**Walking tyrannosaur robot toy**

**Who and why**
- For children from three years, who want a dinosaur, a robot and a vehicle in one toy.
- Sold in shops under our toy brand and built for us under contract: 60,000 a year.
- A cheap to middling product. Cost comes right after safety.

**What it does**
- One press makes it walk forwards on two legs, with lit eyes and sound.
- It has a cockpit that opens, with a seated pilot.
- The child can pose the arms, claws and shoulder pods, which stay where they are set, and can swing the tail.
- Armoured look: black with gold, silver and grey, and see-through green accents.

**Targets**
- At most 250 mm long, 130 mm wide and 250 mm high in any pose; at most 500 g with cells.
- At least 30 mm/s on hard, level floors and table tops. It must not need balancing.
- 4.5 V from ordinary replaceable cells, 2.3 W while walking, and an hour's walking from a set.
- A posed arm holds 10 g at the tip of what its hand carries.

**Rough play**
- Children will hold the legs while it walks. The motor must not stall or strip anything.
- A foot pushed forwards or backwards with 50 N must not break the leg or its drive.
- It survives falls from a table. Outside edges are blunt.

**Standards**
- EN 71 and ISO 8124 for toys; IEC 62115 for electric toys. Cells are reached only with a tool, and the fastener stays with its cover.

**The maker**
- A contract toy factory with moulding, painting, printing, sewing and packing lines. Its regular suppliers cover die casting, turned and pressed metal, springs, rubber, plating, electronics and motors.

## Design

Positions are from the side view: x towards the tail, y up from the floor, z outwards from the middle.

**What the brief asks in numbers**

1. **Loads.** At 425 g the toy weighs 4.2 N. Three loads matter more than that weight: a child who holds the legs, 50 N on a foot, and 10 g at the end of an arm. The first needs a torque limit, the second a strong lever, the third a friction joint.

**Walking without falling over**

2. **Both feet stay on the floor.** A true step lifts one foot. The tyres of the other begin about 28 mm from the middle, so the whole weight would have to move that far sideways at each step. Driven wheels under still legs would be simple, but that isn't walking. Instead each foot has two free rollers with one-way pawls. The foot that swings forwards rolls; the other locks and pushes the body on.

3. **Stride and speed.** An eccentric with 4 mm throw works in a slotted lever 37 mm above the hip. The leg swings asin(4/37) = 6.2° each way. The ankle is 82 mm from the hip, so one crank turn gives 4 × 4 × 82/37 = 35 mm. At 69 rpm that is 41 mm/s. A ratchet of 20 teeth under a 12 mm tyre can lose π × 12/20 = 1.9 mm a step, and 0.3 mm of play in the lever's slot another 0.3 × 82/37 = 0.7 mm, which leaves 35 mm/s.

4. **Level soles.** A foot fixed to the leg would tip by 6.2°. A rear link, 14.3 mm from hip and ankle, makes a parallelogram and keeps the sole flat. So short an arm magnifies play, and a lifted foot rocks a little. On the floor its two rollers, 48.5 mm apart, level it.

**A drive that a child can stop**

5. **Motor and gears.** A 130-size motor gives 0.8 mN m at 9,000 rpm. A crown stage of 8:24 and spur stages of 10:32, 10:34 and 10:40 make 131:1. With 60% efficiency the crank gets 0.8 × 131 × 0.6 = 63 mN m. Even if one foot carried all the weight at a friction of 1, the push would need only 4.2 N × 8.9 mm = 37 mN m.

6. **Slip clutch.** The stalled motor would put about 240 mN m on the crank. V teeth of 40° on a sliding hub slip first. The spring gives 2.47 N/mm × 4.45 mm = 11 N with the hub lifted over its teeth, for a slip torque of about 95 mN m. That is 95/8.9 = 11 N at a held foot. The hub's bore is round and three dogs further out take its torque, so that friction on the shaft can't lock it. The weak spot is friction: from 0.1 to 0.3 it moves the slip torque from 66 to 155 mN m.

7. **Where the clutch can't help.** With the eccentric at either end of the swing, a push on the foot doesn't turn the crank. Then 50 N at the foot puts 50 × 82/37 = 111 N on the slotted lever. It is acetal, 3 mm thick, and its rim grows towards the root. Its 13 mm journal runs in a ribbed boss of the torso and on a stub of the gearbox.

**Cells, light and sound in a narrow back**

8. **Cells.** Three AA cells side by side need 43.5 mm, and the back is 43 mm wide outside. Three AAA cells fit a 33 mm bay and weigh about 35 g. Motor, speaker and lamp draw 0.4 + 0.1 + 0.015 A, or 2.3 W at 4.5 V.

9. **Battery door.** Two tabs hook in at its foot. One M2 screw, held in the door by a clip, runs in a steel nut.

10. **One lamp, one board.** A 3 mm LED lies on the seam of the head, and the light pipes of both eyes share its beam. The board under the top of the back carries the start switch and the power switch; the sound chip, fuses and transistor aren't in the model yet. Resettable fuses are to hold 0.75 A for everything and 0.5 A for the motor; a transistor is to block reversed cells. No two of the four sockets are alike, so that the plugs are hard to mix up.

11. **Leads.** No wire crosses a moving joint. Two forks on the gearbox grip pairs of 0.9 mm leads in 1.7 mm slots and hold them away from the leg lever and eccentric.

**Limbs that stay where they are put**

12. **Shoulders and pods.** A click joint offers only a few poses and wears. A rubber ring squeezed from 1.5 to 1.2 mm under a washer holds any angle. An arm of about 20 g at 30 mm, with 10 g at 66 mm, needs 6 + 6.5 = 12.5 mN m. I expect about 60, to be tested. Lugs in arc grooves stop the arm after 90° and the pod after 45°. A smaller ring grips each claw's post.

13. **Cockpit and tail.** The clear door swings 90° on a gooseneck and shuts with a moulded leaf latch. The tail turns 15° each way between stops under the pelvis.

**Shells and how they are made**

14. **Half shells.** At 60,000 a year moulding wins for every plastic piece. Torso, head, limbs and tail split on their own middle planes, so most armour detail lies along the draw. Most walls are 1.6 mm and most outer faces have at least 1° of draft. The foot needs a slide from the sole to free and core its side toe. Gold and silver pieces are separate, so only their pegs and seats need a mask.

**Making**
- ABS, injection moulded: shells, trim, gearbox, battery box; its clear grade for door, lenses and guns.
- Acetal, injection moulded: gears, clutch, eccentrics, leg levers, links, rollers, pawls.
- Soft PVC for the pilot, moulded rubber for the tyres; the tail's tip is ABS, plated bright.
- Crank shaft: drawn 3 mm hexagon steel, sawn, a flat milled on each end, zinc plated.
- Contacts stamped from 0.3 mm steel strip; springs coiled from wire.
- Bought: motor, speaker, LED, switches, plugs, pins, O-rings, washers, clip, nut, 38 thread-forming screws and the door's captive screw.

**Assembly**
1. Press the pinion on the motor; build the clutch on the crank shaft.
2. Lay pins, motor, crank and gears in one gearbox half, close it, and press on the eccentrics. Flats on the shaft let them go on only half a turn apart.
3. Close the head round lamp, neck and jaw, and the tail round its tip.
4. Fill the left torso half from the open side: leg lever, gearbox, battery box, board, button, cockpit, head, tail, second lever, plugs. Screw on the right half with its speaker.
5. Close the feet, then the legs; screw the legs to the levers.
6. Add arms and pods.
7. Fit the cells and door; test walking, light and sound.

For service the hip and shoulder discs prise off their ribbed pegs and uncover the screws.

**Check against the brief**
- Size: met, about 226 × 114 × 221 mm at the worst pose, of 250 × 130 × 250.
- Mass: met by estimate, 425 g of 500.
- Speed: met by calculation at 4.5 V, 35 to 41 mm/s. It falls as the cells run down: at 1.2 V each to about 35 × 3.6/4.5 = 28 mm/s, under the 30 asked for. A lower gear ratio or a longer throw is needed; to be tested.
- No balancing: both feet stay down; to be tested with the limbs posed.
- 4.5 V: met, 3 × 1.5 V. 2.3 W: not shown, as 0.515 A × 4.5 V = 2.32 W leaves no room; the walking current must be measured. An hour's walking: to be tested; about 0.6 Ah from a cell at 0.5 A would give 1.2 h.
- 10 g at the arm, and claws and pods that keep their pose: to be tested.
- Held legs: to be tested over the clutch's friction range. At 155 mN m the last pinion's teeth see 15.5 N, or about 15.5/(3 × 0.5 × 0.3) = 34 MPa, half of acetal's yield; fatigue from repeated slipping isn't worked out. At 0.9 V a cell the motor stalls at 240 × 2.7/4.5 = 144 mN m, before that clutch slips, so the spring must be softer.
- 50 N on a foot: to be tested at both ends of the swing, once the stress in the lever's rim beside its slot is calculated.
- Falls and blunt edges: to be tested.
- Battery access: met, by a tool and a captive screw. The other clauses of the standards: to be tested.
- Cost: not costed. The 65 different moulded pieces make tooling the main burden.

Known limits: the big toe clears the floor by only 2 mm, so carpet stops it. The tail clears it by 1.4 mm, and the play in its neck lets it sag by up to 0.3/13 × 90 = 2 mm, so it may drag. Its end must be raised or that play cut before release. The pawls fall by gravity, so it walks only upright. Pushed backwards, it drags its feet.

design.py (build123d, millimetres) builds the pieces and their assembly, and ends with product, the parts list, where each made piece names the folder of its shop programs. Its other words: bodies: what moves as one, the first standing still; joins: how the copies of a body hold; joints: a tree, each at 0 in the pose drawn; stops: copies that meet at the end of a range; loops: pins that close a linkage; couples: gears, screws, belts and cables; followers: pushed along until they touch; rolls: how it runs on the floor; springs: their two ends; cables: drawn only; order: each copy with the way it comes from, and how far; show: about six seconds of the product at work; along: threaded on before the wire is fixed; limbs: a latch, tab or flap that bends as part of its piece; yearly: how many are made in a year; spec: the ratings, loads, sizes and flows of such a product; drives: what moves each axis; tools: tool points with their payload. Part 1 of 4:

FILE: design.py
"""Walking tyrannosaur robot toy with a pilot's cockpit, light and sound."""

import math
from functools import cache

from build123d import *


# Shells are drawn in the side view on one datum: x to the tail, y up from the floor, z outward from the seam, which is the way their moulds draw.
# An outline is a list of corners (x, y, radius, share of the bevel on the edge that starts there); the last two may be left off.

# ---- moulding
WALL, EDGE_R, DRAFT, PIN_DRAFT = 1.6, 0.8, 1.0, 0.6
GROOVE, GROOVE_DEEP = 0.7, 0.5  # panel lines
SNUG, PLAY, RUN = 0.1, 0.25, 0.2  # round a trapped piece; round a running one; on the diameter of hip and ankle
RIB_T = 1.1
DOWEL_D, DOWEL_L, DOWEL_BOSS_D = 1.6, 2.2, 3.6  # pins that locate two halves without screws
BEYOND = 40  # a height that is outside every half shell

# ---- thread-forming screws 2.3 x 8 and their bosses
SCREW_D, SCREW_L, SCREW_HEAD_D, SCREW_HEAD_H = 2.3, 8, 4.4, 1.9
PILOT_D, PILOT_FLOOR, SCREW_HOLE, WELL_D = 1.8, 1.3, 2.5, 4.8
POST_D, POST_L, TUBE_D, SPIGOT = 4.4, 8.5, 7.2, 1.0

# ---- hand-set joints: O-ring 5 x 1.5 squeezed by a fifth under an ISO 7093 M3 washer; O-ring 4.5 x 1 on the wrist post
PIVOT_D, RING_BORE, RING_CORD, RING_SQUEEZED = 4.8, 5, 1.5, 1.2
PIVOT_L = WALL + RING_SQUEEZED
WASHER_D, WASHER_BORE, WASHER_T = 9, 3.2, 0.8
CLAW_RING_BORE, CLAW_RING_CORD, CLAW_GROOVE_D, CLAW_GROOVE_W = 4.5, 1, 6.2, 1.3
LUG_SPAN = 30  # degrees that each stop lug takes up

# ---- axes in the side view, and the distance of each limb's seam from the robot's middle
HIP, KNEE, ANKLE = (10, 99), (-3.5, 64), (6.5, 17)
SHOULDER, ELBOW, WRIST = (-7, 149), (-28.4, 124.3), (-47, 126.7)
POD_PIVOT, DOOR_HINGE, TAIL_PIVOT = (30.6, 179), (-13.3, 102.8), (34.5, 58)
LEG_OUT, ARM_OUT, POD_OUT = 37, 41.5, 22.3
LINK_OFFSET = (14, 3)  # from hip and ankle to the pins of the rear link
LINK_TOP, LINK_FOOT = ((x + LINK_OFFSET[0], y + LINK_OFFSET[1]) for x, y in (HIP, ANKLE))
SHOULDER_RANGE, POD_RANGE, CLAW_RANGE, DOOR_RANGE, TAIL_RANGE = (-25, 65), (0, 45), 30, 90, 15
RIGHT_ARM_RAISED, POD_RAISED, CRANK_TURNED = 30, 19, -25

# ---- torso
TORSO_W, PACK_W, KEEL_W, BELT_W = 28, 21.5, 17, 26.8  # half widths
TORSO_TOP, KEEL_Y, BACK_X, TORSO_BEVEL = 171, 69.5, 49, (3.5, 6)
TORSO = [(-13, 85), (38, 85, 6), (47.6, 100, 8), (48.4, 117, 3), (47.6, 131), (35, 152.5), (33.5, TORSO_TOP, 0.8, 0.2), (22.8, TORSO_TOP, 0, 0.3),
         (20.6, 176, 1, 0.9), (9, 174.6, 6), (-9, 167.8, 10), (-23.5, 162.8, 3), (-39.4, 151.2, 2), (-39.2, 141, 4), (-30, 126, 8), (-17, 112), (-14, 104)]
BELT = [(-18.3, 93, 0.5), (-13.8, 85.4), (0, 85.4), (0, 106.6), (-16.6, 106.6, 0.4), (-18.3, 101.3, 0.5)]
BELT_NOTCH_Y, BELT_NOTCH = 97.2, [(12, 0.4, -17.7), (BELT_W + 0.2, 3, -17.35)]  # z, half height and x of its floor, at both ends
KEEL = [(-13.4, 90), (-14.6, 77), (-9.5, KEEL_Y, 3, 0.6), (44, KEEL_Y, 3, 0.6), (48, 75, 3, 0.6), (48, 90)]
SHIELDS = [([(-16.8, 87.2, 0.4, 0), (-16.4, 77, 0.4, 1), (-12, 77, 0, 0), (-12, 87.2, 0, 0)], 14, (8.6, 13)),  # under the belt: outline, half width, rounding
           ([(-17.8, 91, 0.3, 0), (-18.2, 82, 0.3, 1), (-14, 82, 0, 0), (-14, 91, 0, 0)], 8, (7.4, 7.6))]
PACK = [(22, 79.4), (BACK_X, 79.4, 1), (BACK_X, 143.6, 1), (39, 153.6, 3), (39, TORSO_TOP, 1.5), (24, TORSO_TOP)]
COLLAR_AT, COLLAR_SLOPE, COLLAR_PITCH, COLLAR_RIBS, COLLAR_W = (-38, 151.4), 36, 2.24, 7, 21
GILLS_AT, GILL_SLOPE, GILL_PITCH, GILLS = (-21.6, 163.4), 19, 2.2, 7
CHEVRON = [(13, 108), (14.5, 116), (19.6, 124.5), (27.2, 133), (38, 117), (39, 108)]
SHOULDER_PLATE, SHOULDER_BLADE = [(-36.8, 150.2), (-24.2, 159.4)], [(-6.8, 167.4), (-5.8, 165.2), (3, 168.8), (8.6, 172.8)]  # on the bevel, before and behind the gills
CHEVRON_RECESS, CHEVRON_EYE = [(22.6, 114), (24.4, 118.6), (30.6, 123), (34.4, 114)], [(26.4, 114.6), (28.2, 119.4), (32.2, 115.4)]
FLANK_PLATE = [(-6, 123.8), (3, 123), (10.3, 124.6), (17.3, 136.3), (10, 146), (10, 132), (-6, 130)]
FLANK_RIBS = ([(-9.6, 106.6), (-1.6, 109.4)], (-0.4, 2.7), 3)  # the first, the step to the next, how many
FLANK_LINE = [(12.6, 170), (14, 163), (24, 163), (25, 157), (30, 150.6), (42.4, 129.6), (43.2, 116)]
VENT_AT, VENT_D, VENT_AIM = (-13.7, 72), 3.6, 35
TORSO_SCREWS = [((-17, 155.3), TORSO_W), ((15, 168), 24), ((30, 150.4), 22.5),  # place, and the wall over its post
                ((-7.6, 92), TORSO_W - 0.2), ((-3.5, 77.5), KEEL_W), ((41.2, 78), KEEL_W - 0.6)]
SHOULDER_FACE, SHOULDER_BOSS_R, SHOULDER_STOP_R = 29, 11, (6.8, 10.2)
POD_LUG_R, POD_LUG_Z, POD_LUG_NECK = 7, (13.2, 18.5), 5.6
POD_STOPS, POD_STOP_R, POD_STOP_H, POD_GUSSETS = 3, (3.5, 6.8), 1.2, (26, 35.2)
HUB_D, HUB_BORE, HUB_SQUARE, HUB_CORNER = 13, 9, 10, 2.5  # hip journal, the bore in which the gearbox's stub bears it, and its square
HUB_BEARING, HUB_BOSS, HUB_STUB = 18, 29.4, 17.8  # where the hip's bearing begins and ends, and where the stub ends
HIP_RIBS = [(1.6, 148.2), DOOR_HINGE, (HIP[0], 85), LINK_TOP]  # where the ribs from that bearing end
PLATE_GUIDE, PLATE_GUIDE_L, PLATE_GUIDE_GAP = HIP_RIBS[0], 16.4, 0.5  # the rib that keeps the leg plate on its eccentric
LINK_PIN_D, LINK_ROOT_D, LINK_T, LINK_RIB = 5, 7, 3, (86, LINK_TOP[1])
LINK_CONE, LINK_CONE_TIP = 2.7, 1.6  # the point that leads the pin into the link's eye
SPEAKER_AT, SPEAKER_FACE, SOUND_SLOT_W, SOUND_SLOT_PITCH, SOUND_SLOTS = (25, 127.5), 25.4, 1.8, 3.6, (14, 20, 21, 20, 14)
BUTTON_X, BUTTON_W, BUTTON_FLOAT = (25, 36.2), POD_LUG_Z[0], 0.6
YOKE_L, YOKE_W = 9.8, 15.5  # half sizes of the box under the keel, whose floor and roof bear the tail's neck
TAIL_NECK_D, TAIL_NECK_WALL, TAIL_WING, TAIL_STOP, TAIL_STOP_Z = 14, 2, 12.6, 6.6, 8.5  # the neck, its wings' reach, and their stops

# ---- head: its rows give x and y of the lower edge, x and y of the upper, the half width and the roundness
CRANIUM = [(-62, 195, -62, 202.8, 6, 0.2), (-55, 192, -55, 209.4, 11.6, 0.25), (-46, 190, -46, 215.2, 16, 0.25), (-36, 188, -36, 218.6, 18.6, 0.22),
           (-26, 187, -26, 218.6, 19.2, 0.22), (-17, 192, -16, 217.6, 17.6, 0.22), (-9, 197, -7, 215.2, 14.6, 0.2), (-2, 202.5, 1, 211, 9.5, 0.15)]
SNOUT = [(-66.8, 184.8, -70.6, 197.4, 8.8, 0.08), (-62, 184.6, -64.5, 200.6, 12.3, 0.14), (-56, 186, -57, 202, 14.8, 0.16),
         (-50, 188, -49, 203, 16.4, 0.16), (-43, 189, -41, 203, 17.2, 0.16)]
NOSE_W, HORN_W, CHEEK_W, NAPE_W, NAPE_ROUND = 8, 5.4, 20, 19, (11, 11)
NOSE = [(-73, 191.4, 0.5), (-68.2, 184.4, 0.5), (-62, 184.4), (-62, 195), (-69.5, 195)]
NOSTRIL = [(-68.4, 196.4, 0.5), (-64, 197.4, 1), (-61.6, 199.8, 0.4), (-66, 198.8, 1)]
SNOUT_LINE = [(-66, 190), (-64.6, 193.6), (-57, 194.4)]
HORN = [(-73.8, 190.8, 0.4), (-62, 190.8), (-64.5, 198.6), (-71.3, 205), (-76.3, 202.4)]
HORN_FACET, HORN_RIB = [(-74, 191, 5), (-76, 202, 2.6), (-66, 199, 4.6)], [(-73.6, 201.6, 3.5), (-71.6, 194.6, 5.6), (-68.6, 196.8, 5.7)]
BROW = [(-58.6, 200.6, 0.3), (-56, 200.4, 0), (-45.8, 206.6, 0), (-45.2, 202.8, 0.3), (-43.2, 203, 0.3), (-43.6, 208.6, 2), (-47, 208.8, 2)]
EYE = [(-55, 200.4, 0.4), (-48, 199.8, 0.4), (-46.2, 202.6, 0.4), (-46.2, 206, 0.4)]
EYE_FACET, LENS_BACK = [(-55, 200.4, 12.4), (-48, 199.8, 15.2), (-46.2, 206, 13.6)], 11
LENS_PLAY, LENS_FOOT = 0.06, 1.4  # round the lens; the flat on which the two light pipes meet
CHEEK = [(-52.5, 191.6), (-48.8, 189), (-48.6, 181.5), (-45, 178.4), (-40.5, 180.5), (-33, 186), (-33, 197), (-36.5, 203), (-42.3, 202.6), (-43.4, 198.6), (-51.3, 196.4)]
CHEEK_FACETS = [[(-51, 180, 15.6), (-51, 196, 16.6), (-42.4, 190, CHEEK_W)], [(-50, 179, 16.5), (-36, 181, 18), (-42, 186, CHEEK_W)]]
CHEEK_LINES = [(-48.6, 192.8, 195.8), (-46.8, 191.8, 196.4), (-45, 190.8, 197), (-43.2, 190, 197.4), (-41.4, 196, 201.4), (-39.6, 197.6, 201.6)]  # x, y from and to
SKULL_STEPS = [[(-37.6, 221, 0), (-38.8, 204.6, 0.5), (-34, 205.8, 4), (-29.6, 211, 5), (-28, 221, 0)],
               [(-17.5, 221, 0), (-21.4, 205.4, 0.3), (-14.4, 210.6, 4), (-10, 221, 0)],
               [(-60, 205.4, 0), (-53, 208, 3), (-48.6, 211.4, 3), (-47, 217, 0), (-62, 210, 0)]]
SKULL_RIBS = [[(-36.4, 206), (-35.2, 212), (-35.4, 216.4)], [(-34.2, 207), (-32.4, 211.6), (-32.6, 216.4)]]  # in the first step
CHEEK_RIM = [(-43.4, 187.8), (-50, 192), (-49.8, 195.4)]
NAPE = [(-37, 186.5, 0.8, 0.15), (-15.6, 166, 0.8, 0.1), (9, 166), (10, 177.5, 8), (0.5, 189, 20), (-9, 200, 5, 0.3), (-30, 200, 3, 0.3)]
NAPE_VENTS = ([(-23.6, 180.4), (-17.4, 178.6)], (1.6, 2.8), 3)
NAPE_LINES = [[(-13, 193), (-8.6, 189.6), (-7.6, 181), (-3, 177.4), (-1.4, 171)], [(-3.6, 189), (-2.6, 182), (3, 178), (4, 173)], [(-25.2, 178.6), (-19.8, 189)]]
NAPE_FOOT = [(-40, 150), (30, 150), (30, 175.4), (9, 174.9), (-9, 168.2), (-24, 163.2)]  # what the torso takes off the nape
EAR, EAR_R, NECK_HUB, NECK_HUB_R = (-31.5, 192), 6.8, (-12.5, 175.3), 4.5
MOUTH = [(-57.8, 170), (-57.8, 189.6), (-52, 192.6), (-28, 194), (-26, 170)]
GULLET, GULLET_W = (-30, -8, 193, 206), 11.6  # the passage from skull to nape
HEAD_SCREWS = [((-60, 193.5), 12.6), ((-21, 186.5), NAPE_W)]
LAMP_AT, LAMP_D, LAMP_RIM_D, LAMP_RIM_H, LAMP_L, LAMP_LEGS = (-40.4, 203.4), 3, 3.8, 1, 5.16, 2.5  # a 3 mm LED

# ---- neck and jaw
NECK_W, NECK_BEVEL = 16.8, (8, 3.6)
NECK = [(-24, 149.6, 2, 0.1), (-8, 149.6, 3, 0.1), (-3, 172, 5, 0.1), (-15, 193, 3, 0.1), (-30, 193, 2), (-28, 167, 0), (-28.8, 158.5, 0)]
NECK_PLATES = [[(-29.8, 167.4, 0.3), (-27.4, 166.3, 0.3), (-18.5, 175, 0.3), (-24, 183, 0.3), (-29.4, 183, 0.3)],
               [(-31.6, 174.3, 0.3), (-28.8, 173, 0.3), (-23.5, 179, 0.3), (-27, 187, 0.3), (-34, 187, 0.3)]]
NECK_NICKS = [(-21.5, 163), (-24.4, 173), (-29.6, 176.6)]
NECK_DOWELS = [(-23.6, 161), (-14, 179)]
NECK_WAYS, NECK_WAY_W = [(-28.3, -25, 190, 195), (-10, -3, 154, 158)], 2.5  # for the lamp's leads
JAW_RIM, JAW_DRAFT = 189, 4
JAW_PLAN = [(-62.4, 6.2), (-48, 12.2), (-33.5, 12.2)]  # x and half width at the rim
JAW = [(-64, 181.2, 0), (-60, 181.2, 0), (-59.6, 183.8, 0.3), (-58.4, 183.8, 0.3), (-57.8, 181.8, 0), (-56.8, 182, 0), (-55.8, 185.4, 0.3), (-54.6, 185.4, 0.3),
       (-53.6, 183, 0), (-52.2, 183.3, 0), (-50.4, JAW_RIM, 0.5), (-46.4, JAW_RIM, 0.5), (-45.6, 185, 0), (-35, 185, 0), (-33.6, 178, 0), (-45, 173.2, 9),
       (-54, 176.6, 0.5), (-56.6, 173), (-60, 173), (-61, 177, 0), (-63.2, 177.4, 0)]
JAW_BELLY = [(-54, 9.2, 178.6), (-36, 11.6, 181), (-45, 6.4, 173.6)]  # x, half width and y of three points of the bevel under it
JAW_FLOOR = [(-66, 195, 0), (-30, 195, 0), (-30, 181.2, 0), (-45, 175, 7), (-54.6, 178.4, 0),
             (-57.4, 174.6, 0), (-58.8, 174.6, 0), (-60.2, 181, 0), (-66, 181, 0)]
JAW_TAB = (-45.4, -39.6, 182.6, 185, 16)  # x from and to, y from and to, half span
TONGUE_Y, TONGUE_H, TONGUE_PLAN, TONGUE_NOTCHES, TONGUE_KNOB = 181, 3.2, [(-59.6, 3.2), (-47, 8.2)], (-58, -56.2), (-50, 4.8)
TONGUE_PEG_X, TONGUE_PEG_D = -52, 2.4

# ---- legs
THIGH_W, THIGH_IN, THIGH_ROUND, MUSCLE_W, MUSCLE_ROUND, KNEE_FILL_W = 13.6, 7.2, (6, 6), 17, (3.6, 4.4), 9.6
SHIN_W, SHIN_ROUND, GUARD_W, LEDGE_W, FORK_GAP = 16.5, (4, 4.2), 11, 13.6, 12
THIGH = [(-16.4, 84), (-5, 103.6, 40), (7.4, 116.4, 9), (24, 115, 10), (32.6, 102, 16), (27.8, 85, 14), (13, 71.5, 10), (-3.5, 63, 7), (-12.4, 71)]
MUSCLE = [(-10.2, 76.2, 2), (-11.2, 84, 8), (-0.4, 104, 4), (11, 87.6, 4), (5, 74, 2), (-3.6, 75, 2)]
GUARD = [(-30, 42, 0.8, 0.6), (-30, 78, 0.8, 0.6), (-25.6, 85.6, 0.8, 0.4), (-20.4, 85.2, 0.8, 0.5), (-15, 58), (-15, 42)]
GUARD_PLATE, GUARD_LINE = [(-25.4, 50), (-25.6, 73.6), (-22.6, 78.4), (-17.4, 60), (-20, 50)], [(-26.6, 75.2), (-22.8, 81)]
KNEE_FILL = [(-26, 52), (-26, 81.6), (-15, 82.4, 2), (4, 76), (14.5, 63, 4), (10, 54)]
LEDGE, LEDGE_LINE = [(-32.9, 45, 0.5), (-32.2, 39.4, 0.5), (-28, 37.4), (-14, 37.4), (-14, 49.2), (-29.6, 48.4)], (-35, -25.6, 42.2, 43)
LEDGE_RAIL, LEDGE_RAIL_FACET = [(-30, 39.6), (-18.8, 40.4), (-18.8, 43), (-30, 42)], [(-30, 39, LEDGE_W + 0.3), (-30, 42, LEDGE_W + 0.3), (-20, 41, SHIN_W + 0.4)]
SHIN = [(-25, 38), (-25.5, 47), (-20, 59), (-15.4, 62), (13.6, 62, 6, 2), (26.4, 47, 6, 2), (21.4, 38, 6, 2), (13.5, 26.5, 4, 0.6), (12.5, 16, 2, 0.3),
        (-2.5, 16, 3, 0.5), (-15.6, 37.4, 6)]
SHIN_LINES, CALF_VENTS = ([(0, 51.6), (3.6, 26.6)], (2.6, 0), 2), ([(13, 48), (17.4, 52.6)], (-0.8, -4.6), 3)
FORK = [(-24, 4), (34, 4), (34, 33.5), (-8, 33.5), (-14, 31), (-24, 27)]
KNEE_R, ANKLE_R, HIP_R = 11.8, 9, 12.5
ANKLE_RING = [(0, -0.5), (8, -0.5), (8, 0.3), (5.8, 1.8), (0, 1.8)]  # round the screw on the inner side
HIP_SEAT, KNEE_SEAT, KNEE_IN, ANKLE_SEAT = 14.6, 17.2, 15, 16.8
THIGH_SCREW, SHIN_SCREW, THIGH_WELL_D = (0, 93), (-18.2, 51.2), 7
LEG_SCREWS = [(THIGH_SCREW, THIGH_IN, 1), (SHIN_SCREW, SHIN_W, -1), (ANKLE, POST_L - SPIGOT, -1)]  # place, the wall over its post, driven from outside (1) or inside
INSERT = [(-33, 48.9), (-29, 48.9, 0), (-29, 42), (-25.4, 36.6), (-23, 28, 1.8), (-14.4, 35.6), (-14.4, 40), (-23.6, 45), (-23.6, 71.8), (-31.4, 71.8, 1.2), (-33, 63, 40)]
INSERT_W, INSERT_RIBS, INSERT_PITCH, INSERT_RIB_AT = 5.8, 6, 3, (-30.4, 51.3)
INSERT_DOWELS = [(-28.3, 62), (-20.8, 37.4)]
THIGH_RIBS = [(10, 118), (-5, 107), (-2.5, 70)]  # where the ribs from the hip's socket end
REAR_LINK = [(21.6, 102.8), (16.4, 89.4, 8), (-7.2, 72, 6), (5.6, 38, 20), (18.4, 18.8),  # bent round the back of the knee, and widest there
             (22.6, 21.2), (12.4, 39.6, 20), (2.8, 69.2, 3), (24, 86.4, 8), (27, 94, 8), (26.2, 101.4)]
LINK_GUIDE, LINK_GUIDE_D, LINK_GUIDE_PLAY = (22, 91.5), 2.8, 0.4  # a post of the leg in a slot of the link
LINK_SLANT = math.degrees(math.atan2(LINK_OFFSET[1], LINK_OFFSET[0]))

# ---- trim discs: radius, then height of the rim and of the crest, radius and height of the centre
SHOULDER_DISC, ELBOW_DISC, KNEE_DISC = (12, 1.2, 3.6, 4.9, 2.9), (7.7, 1, 2.8, 2.9, 2.6), (10.2, 0.9, 2.8, 3.6, 2.7)
SHOULDER_TRIM, ELBOW_TRIM, KNEE_TRIM, ANKLE_TRIM = 14, 45, 10, 125  # the way each points
ELBOW_SPOKES, KNEE_SPOKES = (98, 190), (-125, 125)  # the way the lines on those discs point
SHOULDER_FIN = [(10, -5), (15.6, -6.4, 0.5), (16.4, 0, 3), (15.6, 6.4, 0.5), (10, 5)]
RED_R, RED_TOP, RED_SPIGOT_D = 4.6, 5.8, 6.24
PISTON, PISTON_LINE = [(-24.4, 130.6), (-17.6, 139, 1), (-13.2, 136.2, 1), (-16, 131.4, 6), (-21.4, 126.4)], [(-18.6, 136.8), (-14.6, 134)]
HIP_DISC_H, HIP_HUB_R, HIP_HUB_H, HIP_FIN = 3.4, 5.6, 3.9, [(16.4, 107.6), (25, 114.2, 0.5), (25.8, 102.6, 0.5), (20.4, 99.6)]
HOSE, HOSE_W, HOSE_RINGS = [(15.4, 89.6), (11.7, 81.4), (9.2, 76)], 3.6, [(13.2, 84.8), (11.9, 82), (10.6, 79.2)]
ANKLE_CAP_H, WRIST_CAP_R, WRIST_CAP_H = 2.2, 4.7, 1.6
TRIM_PEG_D, TRIM_PEG_L, CAP_SPIGOT_R = 2.6, 1.6, (2.7, 3.7)
CRUSH, GRIP_L = 0.2, 5  # by which a peg's ribs, or a pair of barbs, exceed their seat; the length of a disc's socket
SHOULDER_PEGS, ELBOW_PEGS, KNEE_PEGS, ANKLE_PEGS = 8.4, 5, 6, 5.2  # from the disc's centre
HIP_PEGS = [(HIP[0] + 2, HIP[1] + 9), (HIP[0] + 7, HIP[1] - 6)]

# ---- feet
SOLE, FOOT_W, INSTEP_W, HEEL_W, BIG_TOE_W, TOE_GUARD_W = 3, 19, 11.7, 17.4, 5.4, 17
INSTEP = [(-39, SOLE, 0.8, 0.2), (30, SOLE, 0.8, 0.2), (30, 26, 2), (12, 31, 3), (-6, 31), (-15, 28.6), (-25, 20), (-38, 18.6, 2)]
BIG_TOE = [(-52.6, 2, 0.8, 0.3), (-41, 2, 0.8, 0.3), (-36, 5, 0.8, 0.3), (-30, 5), (-30, 18.6), (-34, 19.6), (-41.5, 18.4, 9), (-51, 10.5, 12)]
SIDE_TOE_W, SIDE_TOE = 7.4, [(-49, 2.4, 0.6), (-41, 2.4, 0.6), (-37, 8.6), (-31.2, 8.6), (-35.2, 17.6, 0.6), (-41.4, 16.6, 5), (-47.6, 9.6, 10)]
TOE_GAP, TOE_GAP_END, TOE_SOLE, TOE_SLIDE_L = (4.9, 11.9), -38.5, 2.8, 20  # the gap beside the big toe; how far the slide that forms it reaches under the floor
SIDE_TOE_CORE = [(-48, -TOE_SLIDE_L, 0), (-47.4, 2, 0), (-45.9, 9, 6), (-40.6, 14.8, 2), (-36.4, 15.4, 0.5), (-34.4, 10, 2), (-34, -TOE_SLIDE_L, 0)]
TOE_GUARD = [(-35.6, 24.6, 1.5), (-31.6, 25, 2), (-21, 9), (-27.6, 6), (-35.4, 20.6)]
TOE_CREST, TOE_CREST_W = [(-36.2, 25.2, 1.5), (-31.2, 25.6, 2), (-29.4, 22.6), (-36, 20.2)], 6.6  # the prouder middle of that guard
TOE_SEAT, TOE_SEAT_W, WELT = (-36.6, -22, SOLE, 9), 14.4, (-4, 28, SOLE, 6.9, 0.5)
SKIRT = [(-29.5, 7.6), (-24.4, SOLE, 0.8, 0.2), (1, SOLE, 0.8, 0.2), (-4.6, 10.4), (-13.4, 14.4), (-17, 14.4)]
SKIRT_VENTS = ([(-17.6, 4.6), (-17.6, 9)], (2.6, 0), 3)
HEEL = [(12.6, SOLE, 0.8, 0.2), (29, SOLE, 0.8, 0.2), (30, 12), (36.6, 17.4), (31.4, 27), (21.6, 29.6), (17.4, 21.6, 0.8, 0.4), (16.6, 12, 4, 0.4)]
HEEL_HUB, HEEL_HUB_R, HEEL_WEDGE = (29.3, 7.2), 4.2, [(9, 3.6, 0), (27, 3.6, 0), (27, 10.8, 0)]
FOOT_SCREWS, LINK_WAY = [((-11, 21.5), INSTEP_W), (HEEL_HUB, POST_L - SPIGOT)], (7.4, 23.4, 24.6, 34)
TYRE_D, TYRE_W, TYRE_Z, TREADS, TREAD_W, TREAD_DEEP = 12, 4.4, 5, 24, 0.5, 0.4
ROLLER_D, TYRE_STRETCH, SPLINES, SPLINE_H = 6, 0.4, 6, 0.3
ROLLERS = [(-30.5, TYRE_D / 2), (18, TYRE_D / 2)]
ROLLER_HALF, AXLE_D, AXLE_L = TYRE_Z + TYRE_W, 2, 24
RATCHET_R, RATCHET_ROOT, RATCHET_TEETH, RATCHET_W = 4.8, 4, 20, 3.6
PAWL_OFFSET, PAWL_PIN_D, PAWL_LIFT = (7.5, 6.5), 2.4, 10

# ---- arms and hands
SHOULDER_R, ARM_W, UPPER_ARM_W, ELBOW_R, ELBOW_W, ELBOW_BOSS_R, ELBOW_SEAT = 15.2, 9.5, 8, 11.4, 8.4, 8, 10.4
SHOULDER_HUB_D, SHOULDER_HUB_H = 12.4, 4.5  # the ring round the pivot's washer
SHOULDER_RIBS, SHOULDER_RIB_AT, SHOULDER_RIB_PITCH = 6, 180, 44  # from that ring to the drum, between the ends of the stop groove
SHOULDER_LUGS, SHOULDER_NICKS = [(178, 7), (205, 3.4)], (155, 118)  # the way each points, and a lug's width
UPPER_ARM = [(-15, 155.2), (-35.5, 134), (-22, 119), (-3, 143.8)]
BICEPS = [([(-32.8, 134.6), (-26.6, 141)], 5, 7), ([(-26, 141.6), (-23.4, 144.4)], 4.2, 6.4)]  # line, width, half width across
BICEPS_STUD = [(-25.6, 136.2, 0.4), (-20.4, 139.6, 0.4), (-23.6, 140.2, 0.4)]
FOREARM = [(-24, 113.6, -24, 134, 7.6, 0.16), (-31, 113.2, -31, 135.4, 8.5, 0.14), (-38, 113.8, -37, 136.8, 8.9, 0.12), (-45.6, 113.8, -44, 138, 8.9, 0.1)]
FOREARM_LINE, ELBOW_NICKS = [(-45, 114.6), (-39.6, 119), (-34.6, 116.4), (-32.4, 115.2)], (262, 287)
CUP = [(-44.6, 144, 1.5), (-47.6, 134, 6), (-49.8, 121, 10), (-53.4, 112, 1.5), (-50, 110.4, 3), (-38, 117), (-35.6, 134)]
CUFF_SLOT = [(-60, 150), (-44, 150), (-44, 141.6), (-42.2, 138.6), (-42.2, 105), (-60, 105)]
CUP_W, WRIST_R, WRIST_SEAT, HAND_R, HAND_W, CLAW_W = 9.3, 6, 10.5, 8, 7, 5.8
UPPER_CLAW = [(-49, 126), (-52.4, 135.4, 3, 0.3), (-56.6, 138.8, 3, 0.15), (-69.6, 138.4, 0.4, 0.6), (-65.4, 144, 10), (-55, 147.8, 10), (-46.4, 142.4, 8, 0.6), (-43.6, 127)]
UPPER_CLAW_FACET = [(-56, 130, 6.8), (-54, 148, 6.8), (-70, 138, 3.8)]
UPPER_CLAW_LINES, FINGER_SLOT, FINGER_GAP = [[(-56.6, 138.6), (-52.4, 146.4)], [(-54.6, 136.6), (-50, 145)]], (-72, -61.6, 135, 150), 1.2
LOWER_CLAW = [(-52.6, 122.4, 0.4), (-59, 118.6, 2), (-64.6, 121.4, 0.4), (-64.6, 114, 6), (-59.4, 108.8), (-55.2, 111.6, 3), (-50, 114.4, 2), (-48.8, 119.6, 0.4)]
LOWER_CLAW_FACET, LOWER_CLAW_LINES = [(-57, 119, 5.8), (-57.6, 110, 5.8), (-65, 120, 2)], [[(-59.6, 116.6), (-58.8, 111.4)], [(-57.2, 117.4), (-55.8, 113.4)]]
CLAW_EYE_R, CLAW_EYE_T, CLAW_NECK, CLAW_NECK_W = 4.2, 2.4, 236, 4.2  # eye, its half thickness, the way its neck points, its width
UPPER_CLAW_DOWELS, LOWER_CLAW_DOWELS, CLAW_DOWEL_L = [(-51.4, 140.2), (-42.6, 122.3)], [(-58.6, 114.4), (-50.5, 121.5)], 1.3
HAND_KEY, HAND_KEY_D = (-41.9, 126.2), 2.5
BLASTER_AIM, BLASTER_SPIGOT, BLASTER_L, BLASTER_FLUTES = 162, 8.6, 25.8, 8
BLASTER = [(5.9, HAND_R + SNUG), (6.3, 9.4), (6.3, 10.6), (5.9, 11.2), (5.6, 18), (4.8, 19.8), (3.5, 20.6), (3.4, 25), (2.8, BLASTER_L), (1.6, BLASTER_L), (1.4, 24.8), (0, 24.8)]
BLASTER_CORE = [(0, 23), (1.6, 23), (1.8, 19), (2.7, 17.6), (2.9, 5)]

# ---- shoulder pods, about their pivot, level
POD_W, POD_AXIS, POD_FRONT = 11, 25.2, -17.5
POD = [(POD_FRONT, 12.6, 0.5, 0.8), (-10.5, 9.4, 2), (12, 9.8, 2), (15.5, 14, 3), (27, 15, 5), (35.2, 17.4, 1.5, 0.6), (35.2, 33.6, 1.5), (28, 36.6, 8),
       (-11, 39.4, 5), (POD_FRONT, 37.8, 0.5, 0.05)]
POD_FACETS = [[(-11, 10, POD_W), (-11, 38, POD_W), (POD_FRONT, 25, 9)], [(26, 15, POD_W), (26, 35, POD_W), (35, 25, 8.8)]]
POD_PANEL, POD_BANDS = [(-8, 13.6, 1.5), (-7, 33, 1), (-4, 30), (12.6, 28.4, 3), (16.4, 24, 3), (12, 13.6, 2)], (-10.4, 27.6)
POD_VENTS = [([(20.1, 19.5), (22.7, 20.1)], (0.3, 2.5), 4), ([(0.6, 30.8), (4, 30.8)], (0, 1.7), 3)]
POD_MOUTH, POD_FINS = (7.2, 10.6), (0, 18, 40, 70, 110, 140, 162)  # half width and half height; the way the fins of one side point
POD_CONE = [(4.7, -3), (4.3, 2), (2.9, 7), (0, 9.4)]
POD_SCREWS, POD_BOSS = [(-5.5, 17.5), (5.5, 17.5)], POD_W - 0.4
BRACKET_R, BRACKET_W, BRACKET_TOP, BRACKET_NECK = 7.4, 3.8, 10.6, (9.4, 12)
BRACKET_EYES = (10.4, 11, 22.4, 2.4)  # half width, y from and to, thickness
BRACKET_POCKET = [(7.2, 3.4, 0.3), (9, 10.4, 0.3), (0.7, 10.4, 0.3), (0.7, 7.6, 0.3), (5, 6, 3)]

# ---- tail: one stiff section from its root to its tip
TAIL_W, TAIL_BEVEL, TAIL_END_W, TURRET_W = 13.5, (6, 6), 15.5, 11
TAIL_TOP = TAIL_PIVOT[1] - 0.3
TAIL = [(23.6, TAIL_TOP, 1.2, 0.6), (45, 34, 20, 0.6), (63, 12, 10, 0.6), (80, 2.2, 6, 0.4), (103, 2.2, 0.8, 0.3), (103, 18.5), (88, 25, 10),
        (75, 33, 10), (63, 47, 20), (52.8, TAIL_TOP, 2, 0.3)]
TAIL_END, TAIL_END_PLATE = [(98, 1.8), (124.6, 1.4), (130.6, 8), (129.4, 16), (99, 16)], [(100.4, 10.4), (129.8, 9), (128.6, 15.2), (100.8, 15.2)]
TAIL_END_DIMPLES = [(101.4, 4.8), (121, 4.8)]
TURRET = [(110.5, 12), (126.4, 12), (126, 21.6, 3), (121.4, 26.4, 3), (111.4, 22.6)]
TURRET_X, TURRET_LID = 119.6, [(0, 21), (7, 21), (7, 27.1), (8, 27.3), (8, 28.6), (7.4, 29.1), (0, 29.3)]
TURRET_HOLES_AT, TURRET_HOLE_PITCH, TURRET_HOLE_ROWS = (113.6, 18), (2.6, 2), (4, 4, 3)
TURRET_LINES = ([(108, 17.8), (112.4, 17.8)], (0, 1.6), 3)
TAIL_FINS = [((68.4, 47.4), 78), ((77.6, 37), 80), ((88.8, 28.6), 84)]  # top and the way each points
TAIL_RIBS = [((66, 41), 45), ((69.6, 37), 45), ((73.4, 33), 48), ((80.6, 28), 58), ((84, 26), 58), ((94, 21.4), 70), ((97.4, 20), 70)]
TAIL_HUBS = [((71, 19.4), 5.6, TAIL_W), ((87.2, 10.6), 6.8, TAIL_W + 0.4), ((114, 10.6), 3.8, TAIL_END_W)]
TAIL_SCREWS, TAIL_PASSAGE = [((47.4, 48.4), TAIL_W), ((63, 28), TAIL_W), (TAIL_HUBS[2][0], TAIL_END_W)], (92, 108, 3.2, 16)
TURRET_CORE = [(0, 21.4), (5.4, 21.4), (5.4, 27.4), (0, 27.6)]
TIP_ROOT, TIP_AIM, TIP_D, TIP_WAIST, TIP_L = (125.5, 18.6), 33, 9.4, 7.4, 26
TIP_RINGS, TIP_RING_AT, TIP_RING_PITCH, TIP_FLUTES, TIP_FLUTE_DEEP = 4, 9.4, 4.2, 4, 0.9
TIP_NECK, TIP_TANG, TIP_FLANGE_D, TIP_FLANGE, TIP_CORE_D = 8.6, 9.4, 11, (-6.4, -4.6), 3.2  # the tang in the turret, and its flange along it
TIP_CRADLES = [(-7.4, 11, 14), (-3.6, 8, 12)]  # a rib on each side of the flange: its place along the tang, and its reach above and below

# ---- chest door
DOOR_W, DOOR_TOP, DOOR_SILL, DOOR_BEVEL, DOOR_DRAFT = 20.5, 145.8, 107.9, (3.2, 13), 1.5
DOOR_RIM = [(DOOR_HINGE[0], DOOR_SILL), (DOOR_HINGE[0], 116), (-33, DOOR_TOP)]
DOOR_FRONT = [(-42.6, DOOR_TOP - 0.4, 0.8), (-42, 130, 22), (-36.6, 117.5, 30), (-28.6, DOOR_SILL + 0.6, 3)]
DOOR_LINES = [*([(138.4, s * 17), (138.4, s * 8.6), (129.6, s * 8.6), (129.6, s * 17)] for s in (-1, 1)),  # the canopy's frame: y and z
              [(119, 17), (119, 9), (111.4, 9), (111.4, -9), (119, -9), (119, -17)]]
LATCH_W, LATCH_T, LATCH_Y, LATCH_FRONT, LATCH_END, LATCH_BEND = 6.6, 1, 153.9, -43.4, -28.2, 8
DOOR_PIN_D, DOOR_TONGUE, DOOR_PIN_L, GOOSENECK_T, CATCH_X, CATCH_H = 4.4, 17.5, 5, 3.1, -31.4, 1.2
LATCH_WAY = [(-42, 140), (CATCH_X + 1, 140), (CATCH_X + 1, LATCH_Y + PLAY), (-33.2, LATCH_Y + PLAY), (-33.2, 154.8), (-37, 160), (-42, 160)]

# ---- cockpit and pilot
TUB_BACK, TUB_FLOOR, TUB_W, TUB_TAB, TUB_EARS, TUB_GAP, SEAT_TOP, SEAT_DEEP = -5, 111.5, 20.3, 24, (125, 131), 0.15, 124, 6.6
FIGURE_W, FIGURE_AT, FIGURE_PEG_D, FIGURE_PEG_Y = 6, (-6.7, TUB_FLOOR + 2.05), 2.6, 14.4
FIGURE = [([(0, 0, 1.5), (-5.6, 0, 1), (-5.2, 12), (-6, 20.4, 2), (-4.6, 23, 2), (0, 23, 2)], FIGURE_W, 1.2),  # trunk: outline, half width, bevel
          ([(-5.8, 23.8, 2), (-6.2, 30, 2.8), (-0.2, 30, 2.8), (-0.6, 23.8, 2)], 3.1, 1.4),  # helmet
          ([(-4.6, 21.4, 0), (-1.4, 21.4, 0), (-1.4, 25.4, 0), (-4.6, 25.4, 0)], 1.8, 0.5),  # neck
          ([(-3, 0.4), (-11, 6.6, 1), (-13.4, 2.4), (-18.6, 3.2), (-18.2, 6), (-15.8, 5.8), (-12.4, 12.4, 2), (-3, 6)], 5, 1),  # legs
          ([(-1, 22, 1.5), (-4.8, 22, 1.5), (-6.4, 17), (-13, 17.8), (-13, 14.8), (-3.4, 13.2, 2)], FIGURE_W + 1.8, 0.8)]  # arms

# ---- gearbox: module 0.5, 8:24, 10:32, 10:34, 10:40
MODULE, PRESSURE_ANGLE, SHIFT, BACKLASH = 0.5, 20, 0.3, 0.07
CENTRE_LESS = 0.04  # off each centre distance, as the play of the bores opens the mesh under load
MOTOR_TEETH, CROWN_TEETH, PINION_TEETH, WHEEL_TEETH = 8, 24, 10, (32, 34, 40)
RATIO = CROWN_TEETH / MOTOR_TEETH * math.prod(teeth / PINION_TEETH for teeth in WHEEL_TEETH)
STAGE_ANGLES = (117, 45.5, 146)  # from the crown's pin to the second, on to the third, on to the crank
CROWN_Z, GEAR_Z, OUTPUT_Z = (-1.85, -2.9, -4.1), [(-7.4, 1), (-7, -1.4), (-4.2, 2.2)], (-1.4, 1.6)  # across the gearbox, from its seam
WHEEL_T, MOTOR_PINION_L = 2.4, 5
GEAR_PIN_D, GEAR_PIN_L, GEAR_BORE = 2, 20, 2.1
GEARBOX = [(-3.4, 88, 4), (5.4, 73, 2), (29.6, 73, 2), (29.6, 112, 5), (31.3, 121, 5), (31.3, 140.6, 6), (24, 148.8, 5), (-3.4, 148.8, 11)]
GEARBOX_W, GEARBOX_PEG_D, GEARBOX_PEG_L = 12.6, 3, 2.4
GEARBOX_SCREWS = [((24.2, 143.5), POST_L - SPIGOT), ((2.9, 110), GEARBOX_W), ((2.9, 90), GEARBOX_W)]
GEARBOX_PEGS = [((22, 79), KEEL_W), ((25, 107), TORSO_W)]

# ---- crank, slip clutch and leg plates
CRANK, THROW, ECCENTRIC_D, SHAFT_AF, SHAFT_L, SHAFT_PRESS = (10, 136), 4, 14, 3, 33.8, 0.06
SHAFT_KEY, ECCENTRIC_Z = 0.5, (13.5, 17.9)  # from the axis to the flat on each end of the shaft; the eccentric's faces
BUSH_D, BUSH_FLANGE, BUSH_FLANGE_T, BUSH_Z = 5.4, 7, 1.1, 9.75  # each bush stops on the shaft's shoulder at BUSH_Z
CLUTCH_R, CLUTCH_TEETH, CLUTCH_H, CLUTCH_FLANK, CLUTCH_LIFT, CLUTCH_FACE = (3.8, 6.4), 6, 0.9, 40, 1.3, OUTPUT_Z[1] + 0.07
DOGS, DOG_R, DOG_W, DOG_RING = 3, 4.6, 3, 6.8  # the driver's dogs: inner radius and width; the top of the hub's ring, in whose slots they slide
SPRING_D, SPRING_WIRE, SPRING_FREE, SPRING_COILS, SPRING_SEAT = 7.2, 0.7, 10.3, 3.5, 3
PLATE_L, PLATE_LEAN = math.dist(HIP, CRANK), -math.degrees(math.atan2(CRANK[0] - HIP[0], CRANK[1] - HIP[1]))
PLATE_Z, PLATE_RIM, PLATE_WAIST = (14, 17), 2.8, 8  # its faces; the rim at the slot's far end; half the width below the slot
LINK_TRAVEL = 2 * math.hypot(*LINK_OFFSET) * THROW / PLATE_L  # of the rear link in its leg
STRIDE = 4 * THROW * math.dist(HIP, ANKLE) / PLATE_L  # of both feet in one turn

# ---- motor of the 130 size, to the FA-130 outline
MOTOR_D, MOTOR_FLATS, MOTOR_L, MOTOR_CAP, MOTOR_BOSS, MOTOR_TABS = 20.1, 15.1, 25, 5, 6.1, 6.6
MOTOR_REAR_D, MOTOR_REAR_L = 10, 2.3  # the boss on its end cap
MOTOR_SHAFT_D, MOTOR_SHAFT, MOTOR_RPM = 2, 9.5, 9000
MOTOR_DROP, MOTOR_RIBS = 12.1, (0.05, -5.2, -16.6)  # from the crown's axis to the motor's face; from there to the wall that takes its boss and to two cradles

# ---- battery box for three IEC R03 (AAA) cells
CELL_D, CELL_L, CELL_PITCH = 10.3, 44.3, 10.9
CELL_SPRING_D, CELL_WIRE, CELL_SPRING_L, CELL_SPRING_FREE = 5.5, 0.4, 4, 8
CONTACT_T, CONTACT_H, CONTACT_W, CONTACT_TAIL, CONTACT_TAIL_W, CONTACT_EYE, CONTACT_EYE_D = 0.3, 8.6, 8.8, 4.2, 3.2, (0, -2.6), 1
BAY_X, BAY_Y, BAY_W, BAY_DEEP, BAY_OUT = BACK_X - 0.3, 112.6, 16.5, 12.6, (18.2, 29.2)  # its face and middle; half width inside; depth; half sizes outside
BAY_FOOT = -27.4
BAY_ENDS = (BAY_FOOT, BAY_FOOT + CELL_L + CELL_SPRING_L + 2 * CONTACT_T)
BAY_RIBS, DOOR_GAP = (-27, 26), 1.15
DOOR_TABS, DOOR_TAB_W, DOOR_TAB_T, DOOR_TAB_L = (-CELL_PITCH, CELL_PITCH), 7.4, 1.9, (2.6, 3.6)  # lengths: beyond the door's edge, and under the door
DOOR_RIB_H, DOOR_RIB_Y = 2, (-25, 19.5)  # between the cells

# ---- the battery door's captive screw M2 x 8, its DIN 6799 clip and its ISO 4032 nut
BAY_SCREW, BAY_SCREW_SEAT, BAY_SCREW_FLOOR, BAY_SCREW_PAD = (0, 25.1), 1.7, 1.2, 3.3  # place; depth of the head's seat; the door under it; half width of that pad
CAPTIVE_D, CAPTIVE_PITCH, CAPTIVE_L, CAPTIVE_NECK_D, CAPTIVE_NECK_L, CAPTIVE_HEAD_D, CAPTIVE_HEAD_H = 2, 0.4, 8, 1.5, 4.6, 4, 1.6
CLIP_D, CLIP_T, CLIP_MOUTH = 4, 0.4, 1.28
NUT_AF, NUT_T, NUT_DEEP, NUT_PRESS = 4, 1.6, 8.8, 0.08  # NUT_DEEP: from the door's face to the nut's back

# ---- loudspeaker as sold
SPEAKER_D, SPEAKER_H = 28, 5
SPEAKER_RIM, SPEAKER_RIM_H = 2, 0.6  # the gasket on the rim
SPEAKER_TRAY, SPEAKER_FLOOR, SPEAKER_VENT = 2.6, 22, 2.2  # the basket's depth, its floor and the vents in it
SPEAKER_CUP = 13.5  # round the magnet

# ---- board under the top of the back, its switches and its sockets
BOARD_X, BOARD_W, BOARD_Y, BOARD_T, BOARD_CORNER = (0, 37), 17, 161.5, 1.6, 1
RAIL_Z, RAIL_LIP = 9, 1.8  # where the rails of its front and rear edge begin, and how far they lap it
SLIDE_X, SLIDE_AXIS, SLIDE_TRAVEL, SLIDE_PINS, SLIDE_LEGS = 34.7, 2.2, 2, (-2, 0, 2), (-4.1, 4.1)
SLIDE_Y = BOARD_Y - BOARD_T - SLIDE_AXIS
TACT_X, TACT_H, TACT_TRAVEL = 29.4, 5, 0.25
# Side-entry sockets: pitch, from an outer pin to the side, from the pins to the mouth and to the back, height, the pins' holes, and how far the plug stands out
JST_PH, PICOBLADE = (2, 1.95, 6.25, 1.35, 4.8, 0.75, 2), (1.25, 1.5, 4.45, 1.05, 3.5, 0.5, 1.1)
# They open at the board's right edge, and no two are alike; a middle pole stays empty. Series, poles and x of each
SOCKETS = {"cells": (JST_PH, 2, 17.5), "motor": (JST_PH, 3, 25.5), "speaker": (PICOBLADE, 2, 11.3), "lamp": (PICOBLADE, 3, 5.3)}
LEAD_D, LEAD_BEND = 0.9, 3  # 28 AWG wire

# ---- two forks on the gearbox's right half, which grip the leads two abreast and keep them off the leg plate
PRONG_T, PRONG_GAP, PRONG_W, PRONG_H = 1.3, 1.7, 1.3, 2.2
POWER_FORK, POWER_FORK_FLOOR = (28, 139.4), 18.2  # for the leads of cells and motor: the middle of its slot, and the slot's floor
LAMP_FORK, LAMP_FORK_FLOOR, LAMP_FORK_ROOT = (3, 154.4), 5, 146

# ---------------------------------------------------------------- forms that mouldings are built from


def polar(centre, radius, angle):
    return centre[0] + radius * math.cos(math.radians(angle)), centre[1] + radius * math.sin(math.radians(angle))


def slope(angle):
    return math.tan(math.radians(angle))


def corners(shape, z, depths, least=0.0):
    """The outline's corners at height z, each edge moved in by its depth: where each rounding starts, the sharp corner, and where it ends.
    Radii up to least are left off."""
    points = [Vector(*c[:2], z) for c in shape]
    hand = math.copysign(1, sum(a.X * b.Y - b.X * a.Y for a, b in zip(points, points[1:] + points[:1])))
    ways = [(b - a).normalized() for a, b in zip(points, points[1:] + points[:1])]
    turns = [ways[k - 1].cross(way).Z * hand for k, way in enumerate(ways)]
    moved = [p + (ways[k] * depths[k - 1] - ways[k - 1] * depths[k]) / turns[k] for k, p in enumerate(points)]
    lengths = [(b - a).length for a, b in zip(moved, moved[1:] + moved[:1])]
    result = []
    for k, p in enumerate(moved):
        radius, half = shape[k][2] if len(shape[k]) > 2 else EDGE_R, math.radians(ways[k - 1].get_angle(ways[k])) / 2
        radius = max(radius - math.copysign(1, turns[k]) * min(depths[k - 1], depths[k]), min(radius, 0.25)) if radius > least else 0
        reach = min(radius * math.tan(half), 0.48 * lengths[k - 1], 0.48 * lengths[k])
        result.append((p - ways[k - 1] * reach, p, p + ways[k] * reach, half))
    return result


def outline(ring):
    edges = []
    for (a, p, b, half), following in zip(ring, ring[1:] + ring[:1]):
        if a != b:
            edges.append(Edge.make_three_point_arc(a, p + (a + b - p * 2).normalized() * ((a - p).length * math.tan(half / 2)), b))
        edges.append(Edge.make_line(b, following[0]))
    return Wire(edges)


def band(*rings):
    """The faces between two rings of corners, or those that round over from the first of three to the last."""
    faces, weights = [], (1, 1) if len(rings) == 2 else (1, math.sqrt(0.5), 1)
    for k, (a, p, b, half) in enumerate(rings[0]):
        sides = [(ring[k][2], ring[(k + 1) % len(ring)][0]) for ring in rings]
        faces.append(Face(Wire.make_polygon([*sides[0], *sides[1][::-1]])) if len(rings) == 2 else Face.make_bezier_surface(sides, [(w, w) for w in weights]))
        if a != b:
            centres = [q + (u + v - q * 2).normalized() * ((u - q).length / math.sin(half)) for u, q, v, _ in (ring[k] for ring in rings)]
            if len(rings) == 2 and math.hypot(centres[0].X - centres[1].X, centres[0].Y - centres[1].Y) < 1e-7:
                faces.append(Face.revolve(Edge.make_line(a, rings[1][k][0]), 2 * math.degrees(half), Axis(centres[0], (p - a).cross(b - p).normalized())))
            else:
                faces.append(Face.make_bezier_surface([ring[k][:3] for ring in rings], [(w, w * math.cos(half), w) for w in weights]))
    return faces

def pad(shape, high, bevel=None, wall=0.0, base=0.0, draft=DRAFT, rounded=False, facets=()):
    """The outline raised from base to high with draft.
    bevel: (across, down) at the top edge; facets: planes through three points that slice the top; wall gives the room inside it."""
    shares, flush = [c[3] if len(c) > 3 else 1 for c in shape], [0] * len(shape)
    ring = lambda z, extra: corners(shape, z, [wall + abs(z - base) * slope(draft) + e for e in extra], wall + 0.3 if wall > 0 else 0)
    foot = ring(base, flush)
    if bevel is None or min(bevel) < 0.8 * wall:
        top = ring(high - wall, flush)
        sides = band(foot, top)
    elif rounded:
        knee, top = ring(high - bevel[1], flush), ring(high - wall, [(bevel[0] - wall) * max(s, 0.1) for s in shares])
        sides = band(foot, knee) + band(knee, ring(high - wall, flush), top)
    else:
        lean = lambda share: math.atan2(bevel[0] * share, bevel[1])
        knee = ring(high - bevel[1] - wall * math.tan(lean(1) / 2), flush)
        top = ring(high - wall, [max(bevel[0] * s + wall * (math.tan(math.pi / 4 - lean(s) / 2) - 1), 0) for s in shares])
        sides = band(foot, knee) + band(knee, top)
    solid = Solid(Shell([*sides, Face(outline(foot)), Face(outline(top))])).fix()
    for a, b, c in facets:
        normal = (Vector(b) - Vector(a)).cross(Vector(c) - Vector(a)).normalized()
        normal *= math.copysign(1, normal.Z)
        solid = solid.split(Plane(Vector(a) - normal * wall, z_dir=normal), Keep.BOTTOM)
    return solid


def limb(rows, wall=0.0):
    """A flowing half body through rows (x, y of one edge, x, y of the other, half width, roundness 0 to 0.3); wall gives the room inside it."""
    sections, last = [], len(rows) - 1
    for k, (xa, ya, xb, yb, high, roundness) in enumerate(rows):
        before, after = rows[max(k - 1, 0)], rows[min(k + 1, last)]
        a, b = Vector(xa, ya), Vector(xb, yb)
        run_a, run_b = Vector(after[0] - before[0], after[1] - before[1]), Vector(after[2] - before[2], after[3] - before[3])
        across = (b - a).normalized()
        along = Vector(across.Y, -across.X)
        along *= math.copysign(1, along.dot(run_a + run_b))
        inward = (k == 0) - (k == last)
        a, b = (p + (run * inward + across * (way * run.length)) * (wall / run.dot(along)) for p, run, way in ((a, run_a, 1), (b, run_b, -1)))
        rise = (after[4] - before[4]) * 2 / (run_a + run_b).dot(along)
        up = (Vector(0, 0, 1) + along * (inward * slope(3 * DRAFT))) * ((high + inward * wall * rise - wall * math.hypot(1, rise)) * 16 / 15)
        lean, crown = across * (up.Z * slope(2 * DRAFT)), (b - a) * roundness
        sections.append(Wire([Edge.make_bezier(a, a + up + lean, a + up + crown + lean, b + up - crown - lean, b + up - lean, b), Edge.make_line(b, a)]))
    return Solid.make_loft(sections)


def turned(at, profile):
    """A profile of (radius, z) turned about z."""
    with BuildPart() as body:
        with BuildSketch(Plane.XZ) as section:
            Polygon(*profile, align=None)
        revolve(section.sketch, Axis.Z)
    return body.solid().translate((*at, 0))


def drum(at, radius, high, bevel=0.5, wall=0.0, base=0.0):
    """A round boss with draft and a bevel; wall gives the room inside it."""
    top, knee, shoulder = high - wall, high - bevel - 0.4 * wall, radius - wall - (high - base) * slope(DRAFT)
    edge = [(shoulder, knee), (shoulder - (top - knee), top)] if top > knee + 0.1 else [(shoulder, top)]
    return turned(at, [(0, base), (radius - wall, base), *edge, (0, top)])


def peg(at, d, tip, root, lead=0.0):
    """A post, or a core pin, of diameter d at its tip, with draft towards its root and a lead-in at the tip."""
    way, wide = math.copysign(1, root - tip), d / 2 + abs(root - tip) * slope(PIN_DRAFT)
    return turned(at, [(0, tip), *([(d / 2 - lead, tip), (d / 2, tip + way * lead)] if lead else [(d / 2, tip)]), (wide, root), (0, root)])


def bore(at, d, low, high):
    return Solid.make_cylinder(d / 2, high - low, Plane((*at, low)))


def slot(at, travel, wide, angle, low, high):
    """A slot with round ends, in which a pin of that width can travel along that angle."""
    with BuildPart() as way:
        with BuildSketch(Plane((*at, low))):
            SlotCenterToCenter(travel, wide, rotation=angle)
        extrude(amount=high - low)
    return way.solid()


def countersink(at, d, mouth, way, lead=0.3):
    """The lead-in of a hole whose mouth looks along z (way 1) or against it."""
    return turned(at, [(0, mouth - way * (lead + 0.1)), (d / 2 - 0.1, mouth - way * (lead + 0.1)), (d / 2 + lead + 0.1, mouth + way * 0.1), (0, mouth + way * 0.1)])


def crush_peg(hole, length):
    """A peg along z, just tight in its hole, with four crush ribs and a lead-in."""
    ribs = pad([(*polar((0, 0), (hole + CRUSH) / 2, 90 * k), 0) for k in range(4)], length - 0.4, (0.2, 0.4), base=-0.5, draft=0)
    radius = hole / 2 + 0.02
    return turned((0, 0), [(0, -0.5), (radius, -0.5), (radius, length - 0.3), (radius - 0.3, length), (0, length)]).fuse(ribs)


def box(x0, x1, y0, y1, radius=0):
    return [(x0, y0, radius), (x1, y0, radius), (x1, y1, radius), (x0, y1, radius)]


def centred(at, half_x, half_y, radius=0):
    return box(at[0] - half_x, at[0] + half_x, at[1] - half_y, at[1] + half_y, radius)


def sharp(shape):
    return [(*c[:2], 0) for c in shape]


def prism(shape, low, high):
    """The outline extruded without draft."""
    with BuildPart() as body:
        with BuildSketch(Plane.XY.offset(low)) as section:
            add(Face(outline(corners(shape, 0, [0] * len(shape)))))
        extrude(section.sketch, high - low, dir=(0, 0, 1))
    return body.solid()


def rib(shape, tip, root):
    """A rib, or a blade of the mould, with the given outline at its tip and draft towards its root."""
    return pad(shape, root, base=tip, draft=-PIN_DRAFT)


def flare(shape, mouth, way, lead=0.3):
    """The lead-in of a pocket with that outline, whose mouth looks along z (way 1) or against it."""
    return pad(shape, mouth + way * 0.1, base=mouth - way * lead, draft=-45)


def stroke(path, width=GROOVE):
    """The outline of a band along a line."""
    points = [Vector(*p) for p in path]
    ways = [(b - a).normalized() for a, b in zip(points, points[1:])]
    sides = [Vector(-(u + v).Y, (u + v).X) * (width / 2 / (1 + u.dot(v))) for u, v in zip(ways[:1] + ways, ways + ways[-1:])]
    return [(p.X, p.Y, 0) for p in [*(p + s for p, s in zip(points, sides)), *(p - s for p, s in zip(points[::-1], sides[::-1]))]]


def grooves(paths, face, width=GROOVE):
    """Panel lines in a flat face at that height."""
    return [prism(stroke(path, width), face - GROOVE_DEEP, face + 2) for path in paths]


def sunk(shapes, skin, deep=GROOVE_DEEP, low=1.0):
    """Recesses that follow a curved skin."""
    floor = skin.translate((0, 0, -deep))
    return [s for shape in shapes for s in prism(shape, low, BEYOND).cut(floor).solids()]


def scored(shapes, floor):
    """Recesses down to a second skin, which run on over the seam."""
    return [s for shape in shapes for s in rib(shape, -1, 30).cut(floor).solids()]


def embossed(shapes, skin, rise, low=2.0):
    """Pads that follow a curved skin."""
    crest = skin.translate((0, 0, rise))
    return [s for shape in shapes for s in (prism(shape, low, BEYOND) & crest).solids()]


def bevel_plate(shape, skin, rise, low):
    """A pad on a steep bevel. The walls that look up the slope stand square on it, so that their edges are blunt; the others lie along the draw."""
    plate, = embossed([shape], skin, rise, low)
    roots = [max(skin.find_intersection_points(Axis((x, y, 0), (0, 0, 1))), key=lambda hit: hit[0].Z) for x, y, _ in shape]
    for (a, normal), (b, _), (c, _) in zip(roots, roots[1:] + roots[:1], roots[2:] + roots[:2]):
        outward = (b - a).cross(normal).normalized()
        outward *= math.copysign(1, outward.dot(a - c))
        if outward.Z > 0.5:
            plate = plate.split(Plane(a, z_dir=outward), Keep.BOTTOM)
    return plate


def row(path, step, count):
    """A linear pattern of a line or an outline."""
    return [[(x + k * step[0], y + k * step[1], *rest) for x, y, *rest in path] for k in range(count)]


def sector(at, inner, outer, start, end, low, high):
    """Part of a ring, from one angle to another."""
    face = Face(Wire.make_polygon([(inner, 0, low), (outer, 0, low), (outer, 0, high), (inner, 0, high)]))
    return Solid.revolve(face, end - start, Axis.Z).rotate(Axis.Z, start).translate((*at, 0))


def dial(at, radius, face, start=20):
    """The centre dimple and three curved slots that trim every hub."""
    return [bore(at, 0.55 * radius, face - GROOVE_DEEP, face + 1),
            *(sector(at, 0.6 * radius, 0.6 * radius + GROOVE, start + 120 * k, start + 120 * k + 65, face - GROOVE_DEEP, face + 1) for k in range(3))]


def hub(at, radius, face):
    """A raised boss with a ring, to stand on a face at that height."""
    profile = [(0, -1), (radius, -1), (radius - 0.1, 0.5), (radius - 0.8, 1.2), (0.72 * radius, 1.2), (0.66 * radius, 0.6), (0.55 * radius, 0.6), (0.5 * radius, 1.3), (0, 1.3)]
    return turned(at, [(r, face + z) for r, z in profile])


def seam_level(high):
    """Height over the seam at which a screw post ends, under a wall of that height."""
    return high - POST_L


def pilot(at, mouth, end):
    """The hole in which a screw forms its thread, with a lead-in at its mouth."""
    way, taper = math.copysign(1, end - mouth), abs(end - mouth) * slope(PIN_DRAFT) / 2
    wide = PILOT_D / 2 + taper
    return turned(at, [(0, mouth - way), (wide + 0.3, mouth - way), (wide + 0.3, mouth), (wide, mouth + 0.3 * way), (PILOT_D / 2 - taper, end), (0, end)])


def post(at, high):
    """A screw post under a wall of that height, and its pilot hole."""
    return peg(at, POST_D, seam_level(high), BEYOND, 0.3), [pilot(at, seam_level(high), high - PILOT_FLOOR)]


def well(at, high):
    """The tube of the other half that takes that post as a spigot, and its recess for the screw."""
    tip, fit, mouth = -seam_level(high), POST_D / 2 + 0.07, POST_D / 2 + 0.3
    socket = turned(at, [(0, tip - SPIGOT - 1), (mouth, tip - SPIGOT - 1), (mouth, tip - SPIGOT), (fit, tip - SPIGOT + 0.3), (fit, tip), (0, tip)])
    return peg(at, TUBE_D, tip - SPIGOT, BEYOND), [socket, bore(at, SCREW_HOLE, tip - 0.5, tip + WALL + 0.5), peg(at, WELL_D, tip + WALL, BEYOND + 5)]


def relieved(skin, raised=(), lowered=()):
    """A skin with its raised and its sunk detail."""
    with BuildPart() as body:
        add(skin)
        if raised:
            add(list(raised))
        if lowered:
            add(list(lowered), mode=Mode.SUBTRACT)
    return body.part


def hollowed(skin, room, columns=()):
    """A half shell: its skin less its room, with the columns left standing in the room and running on past the seam."""
    with BuildPart() as shell:
        add(skin)
        with BuildPart(mode=Mode.SUBTRACT):
            add(room)
            if columns:
                add(list(columns), mode=Mode.SUBTRACT)
        for column in columns:
            if column.bounding_box().min.Z < -0.01:
                add(column.split(Plane.XY, Keep.BOTTOM))
    return shell.part
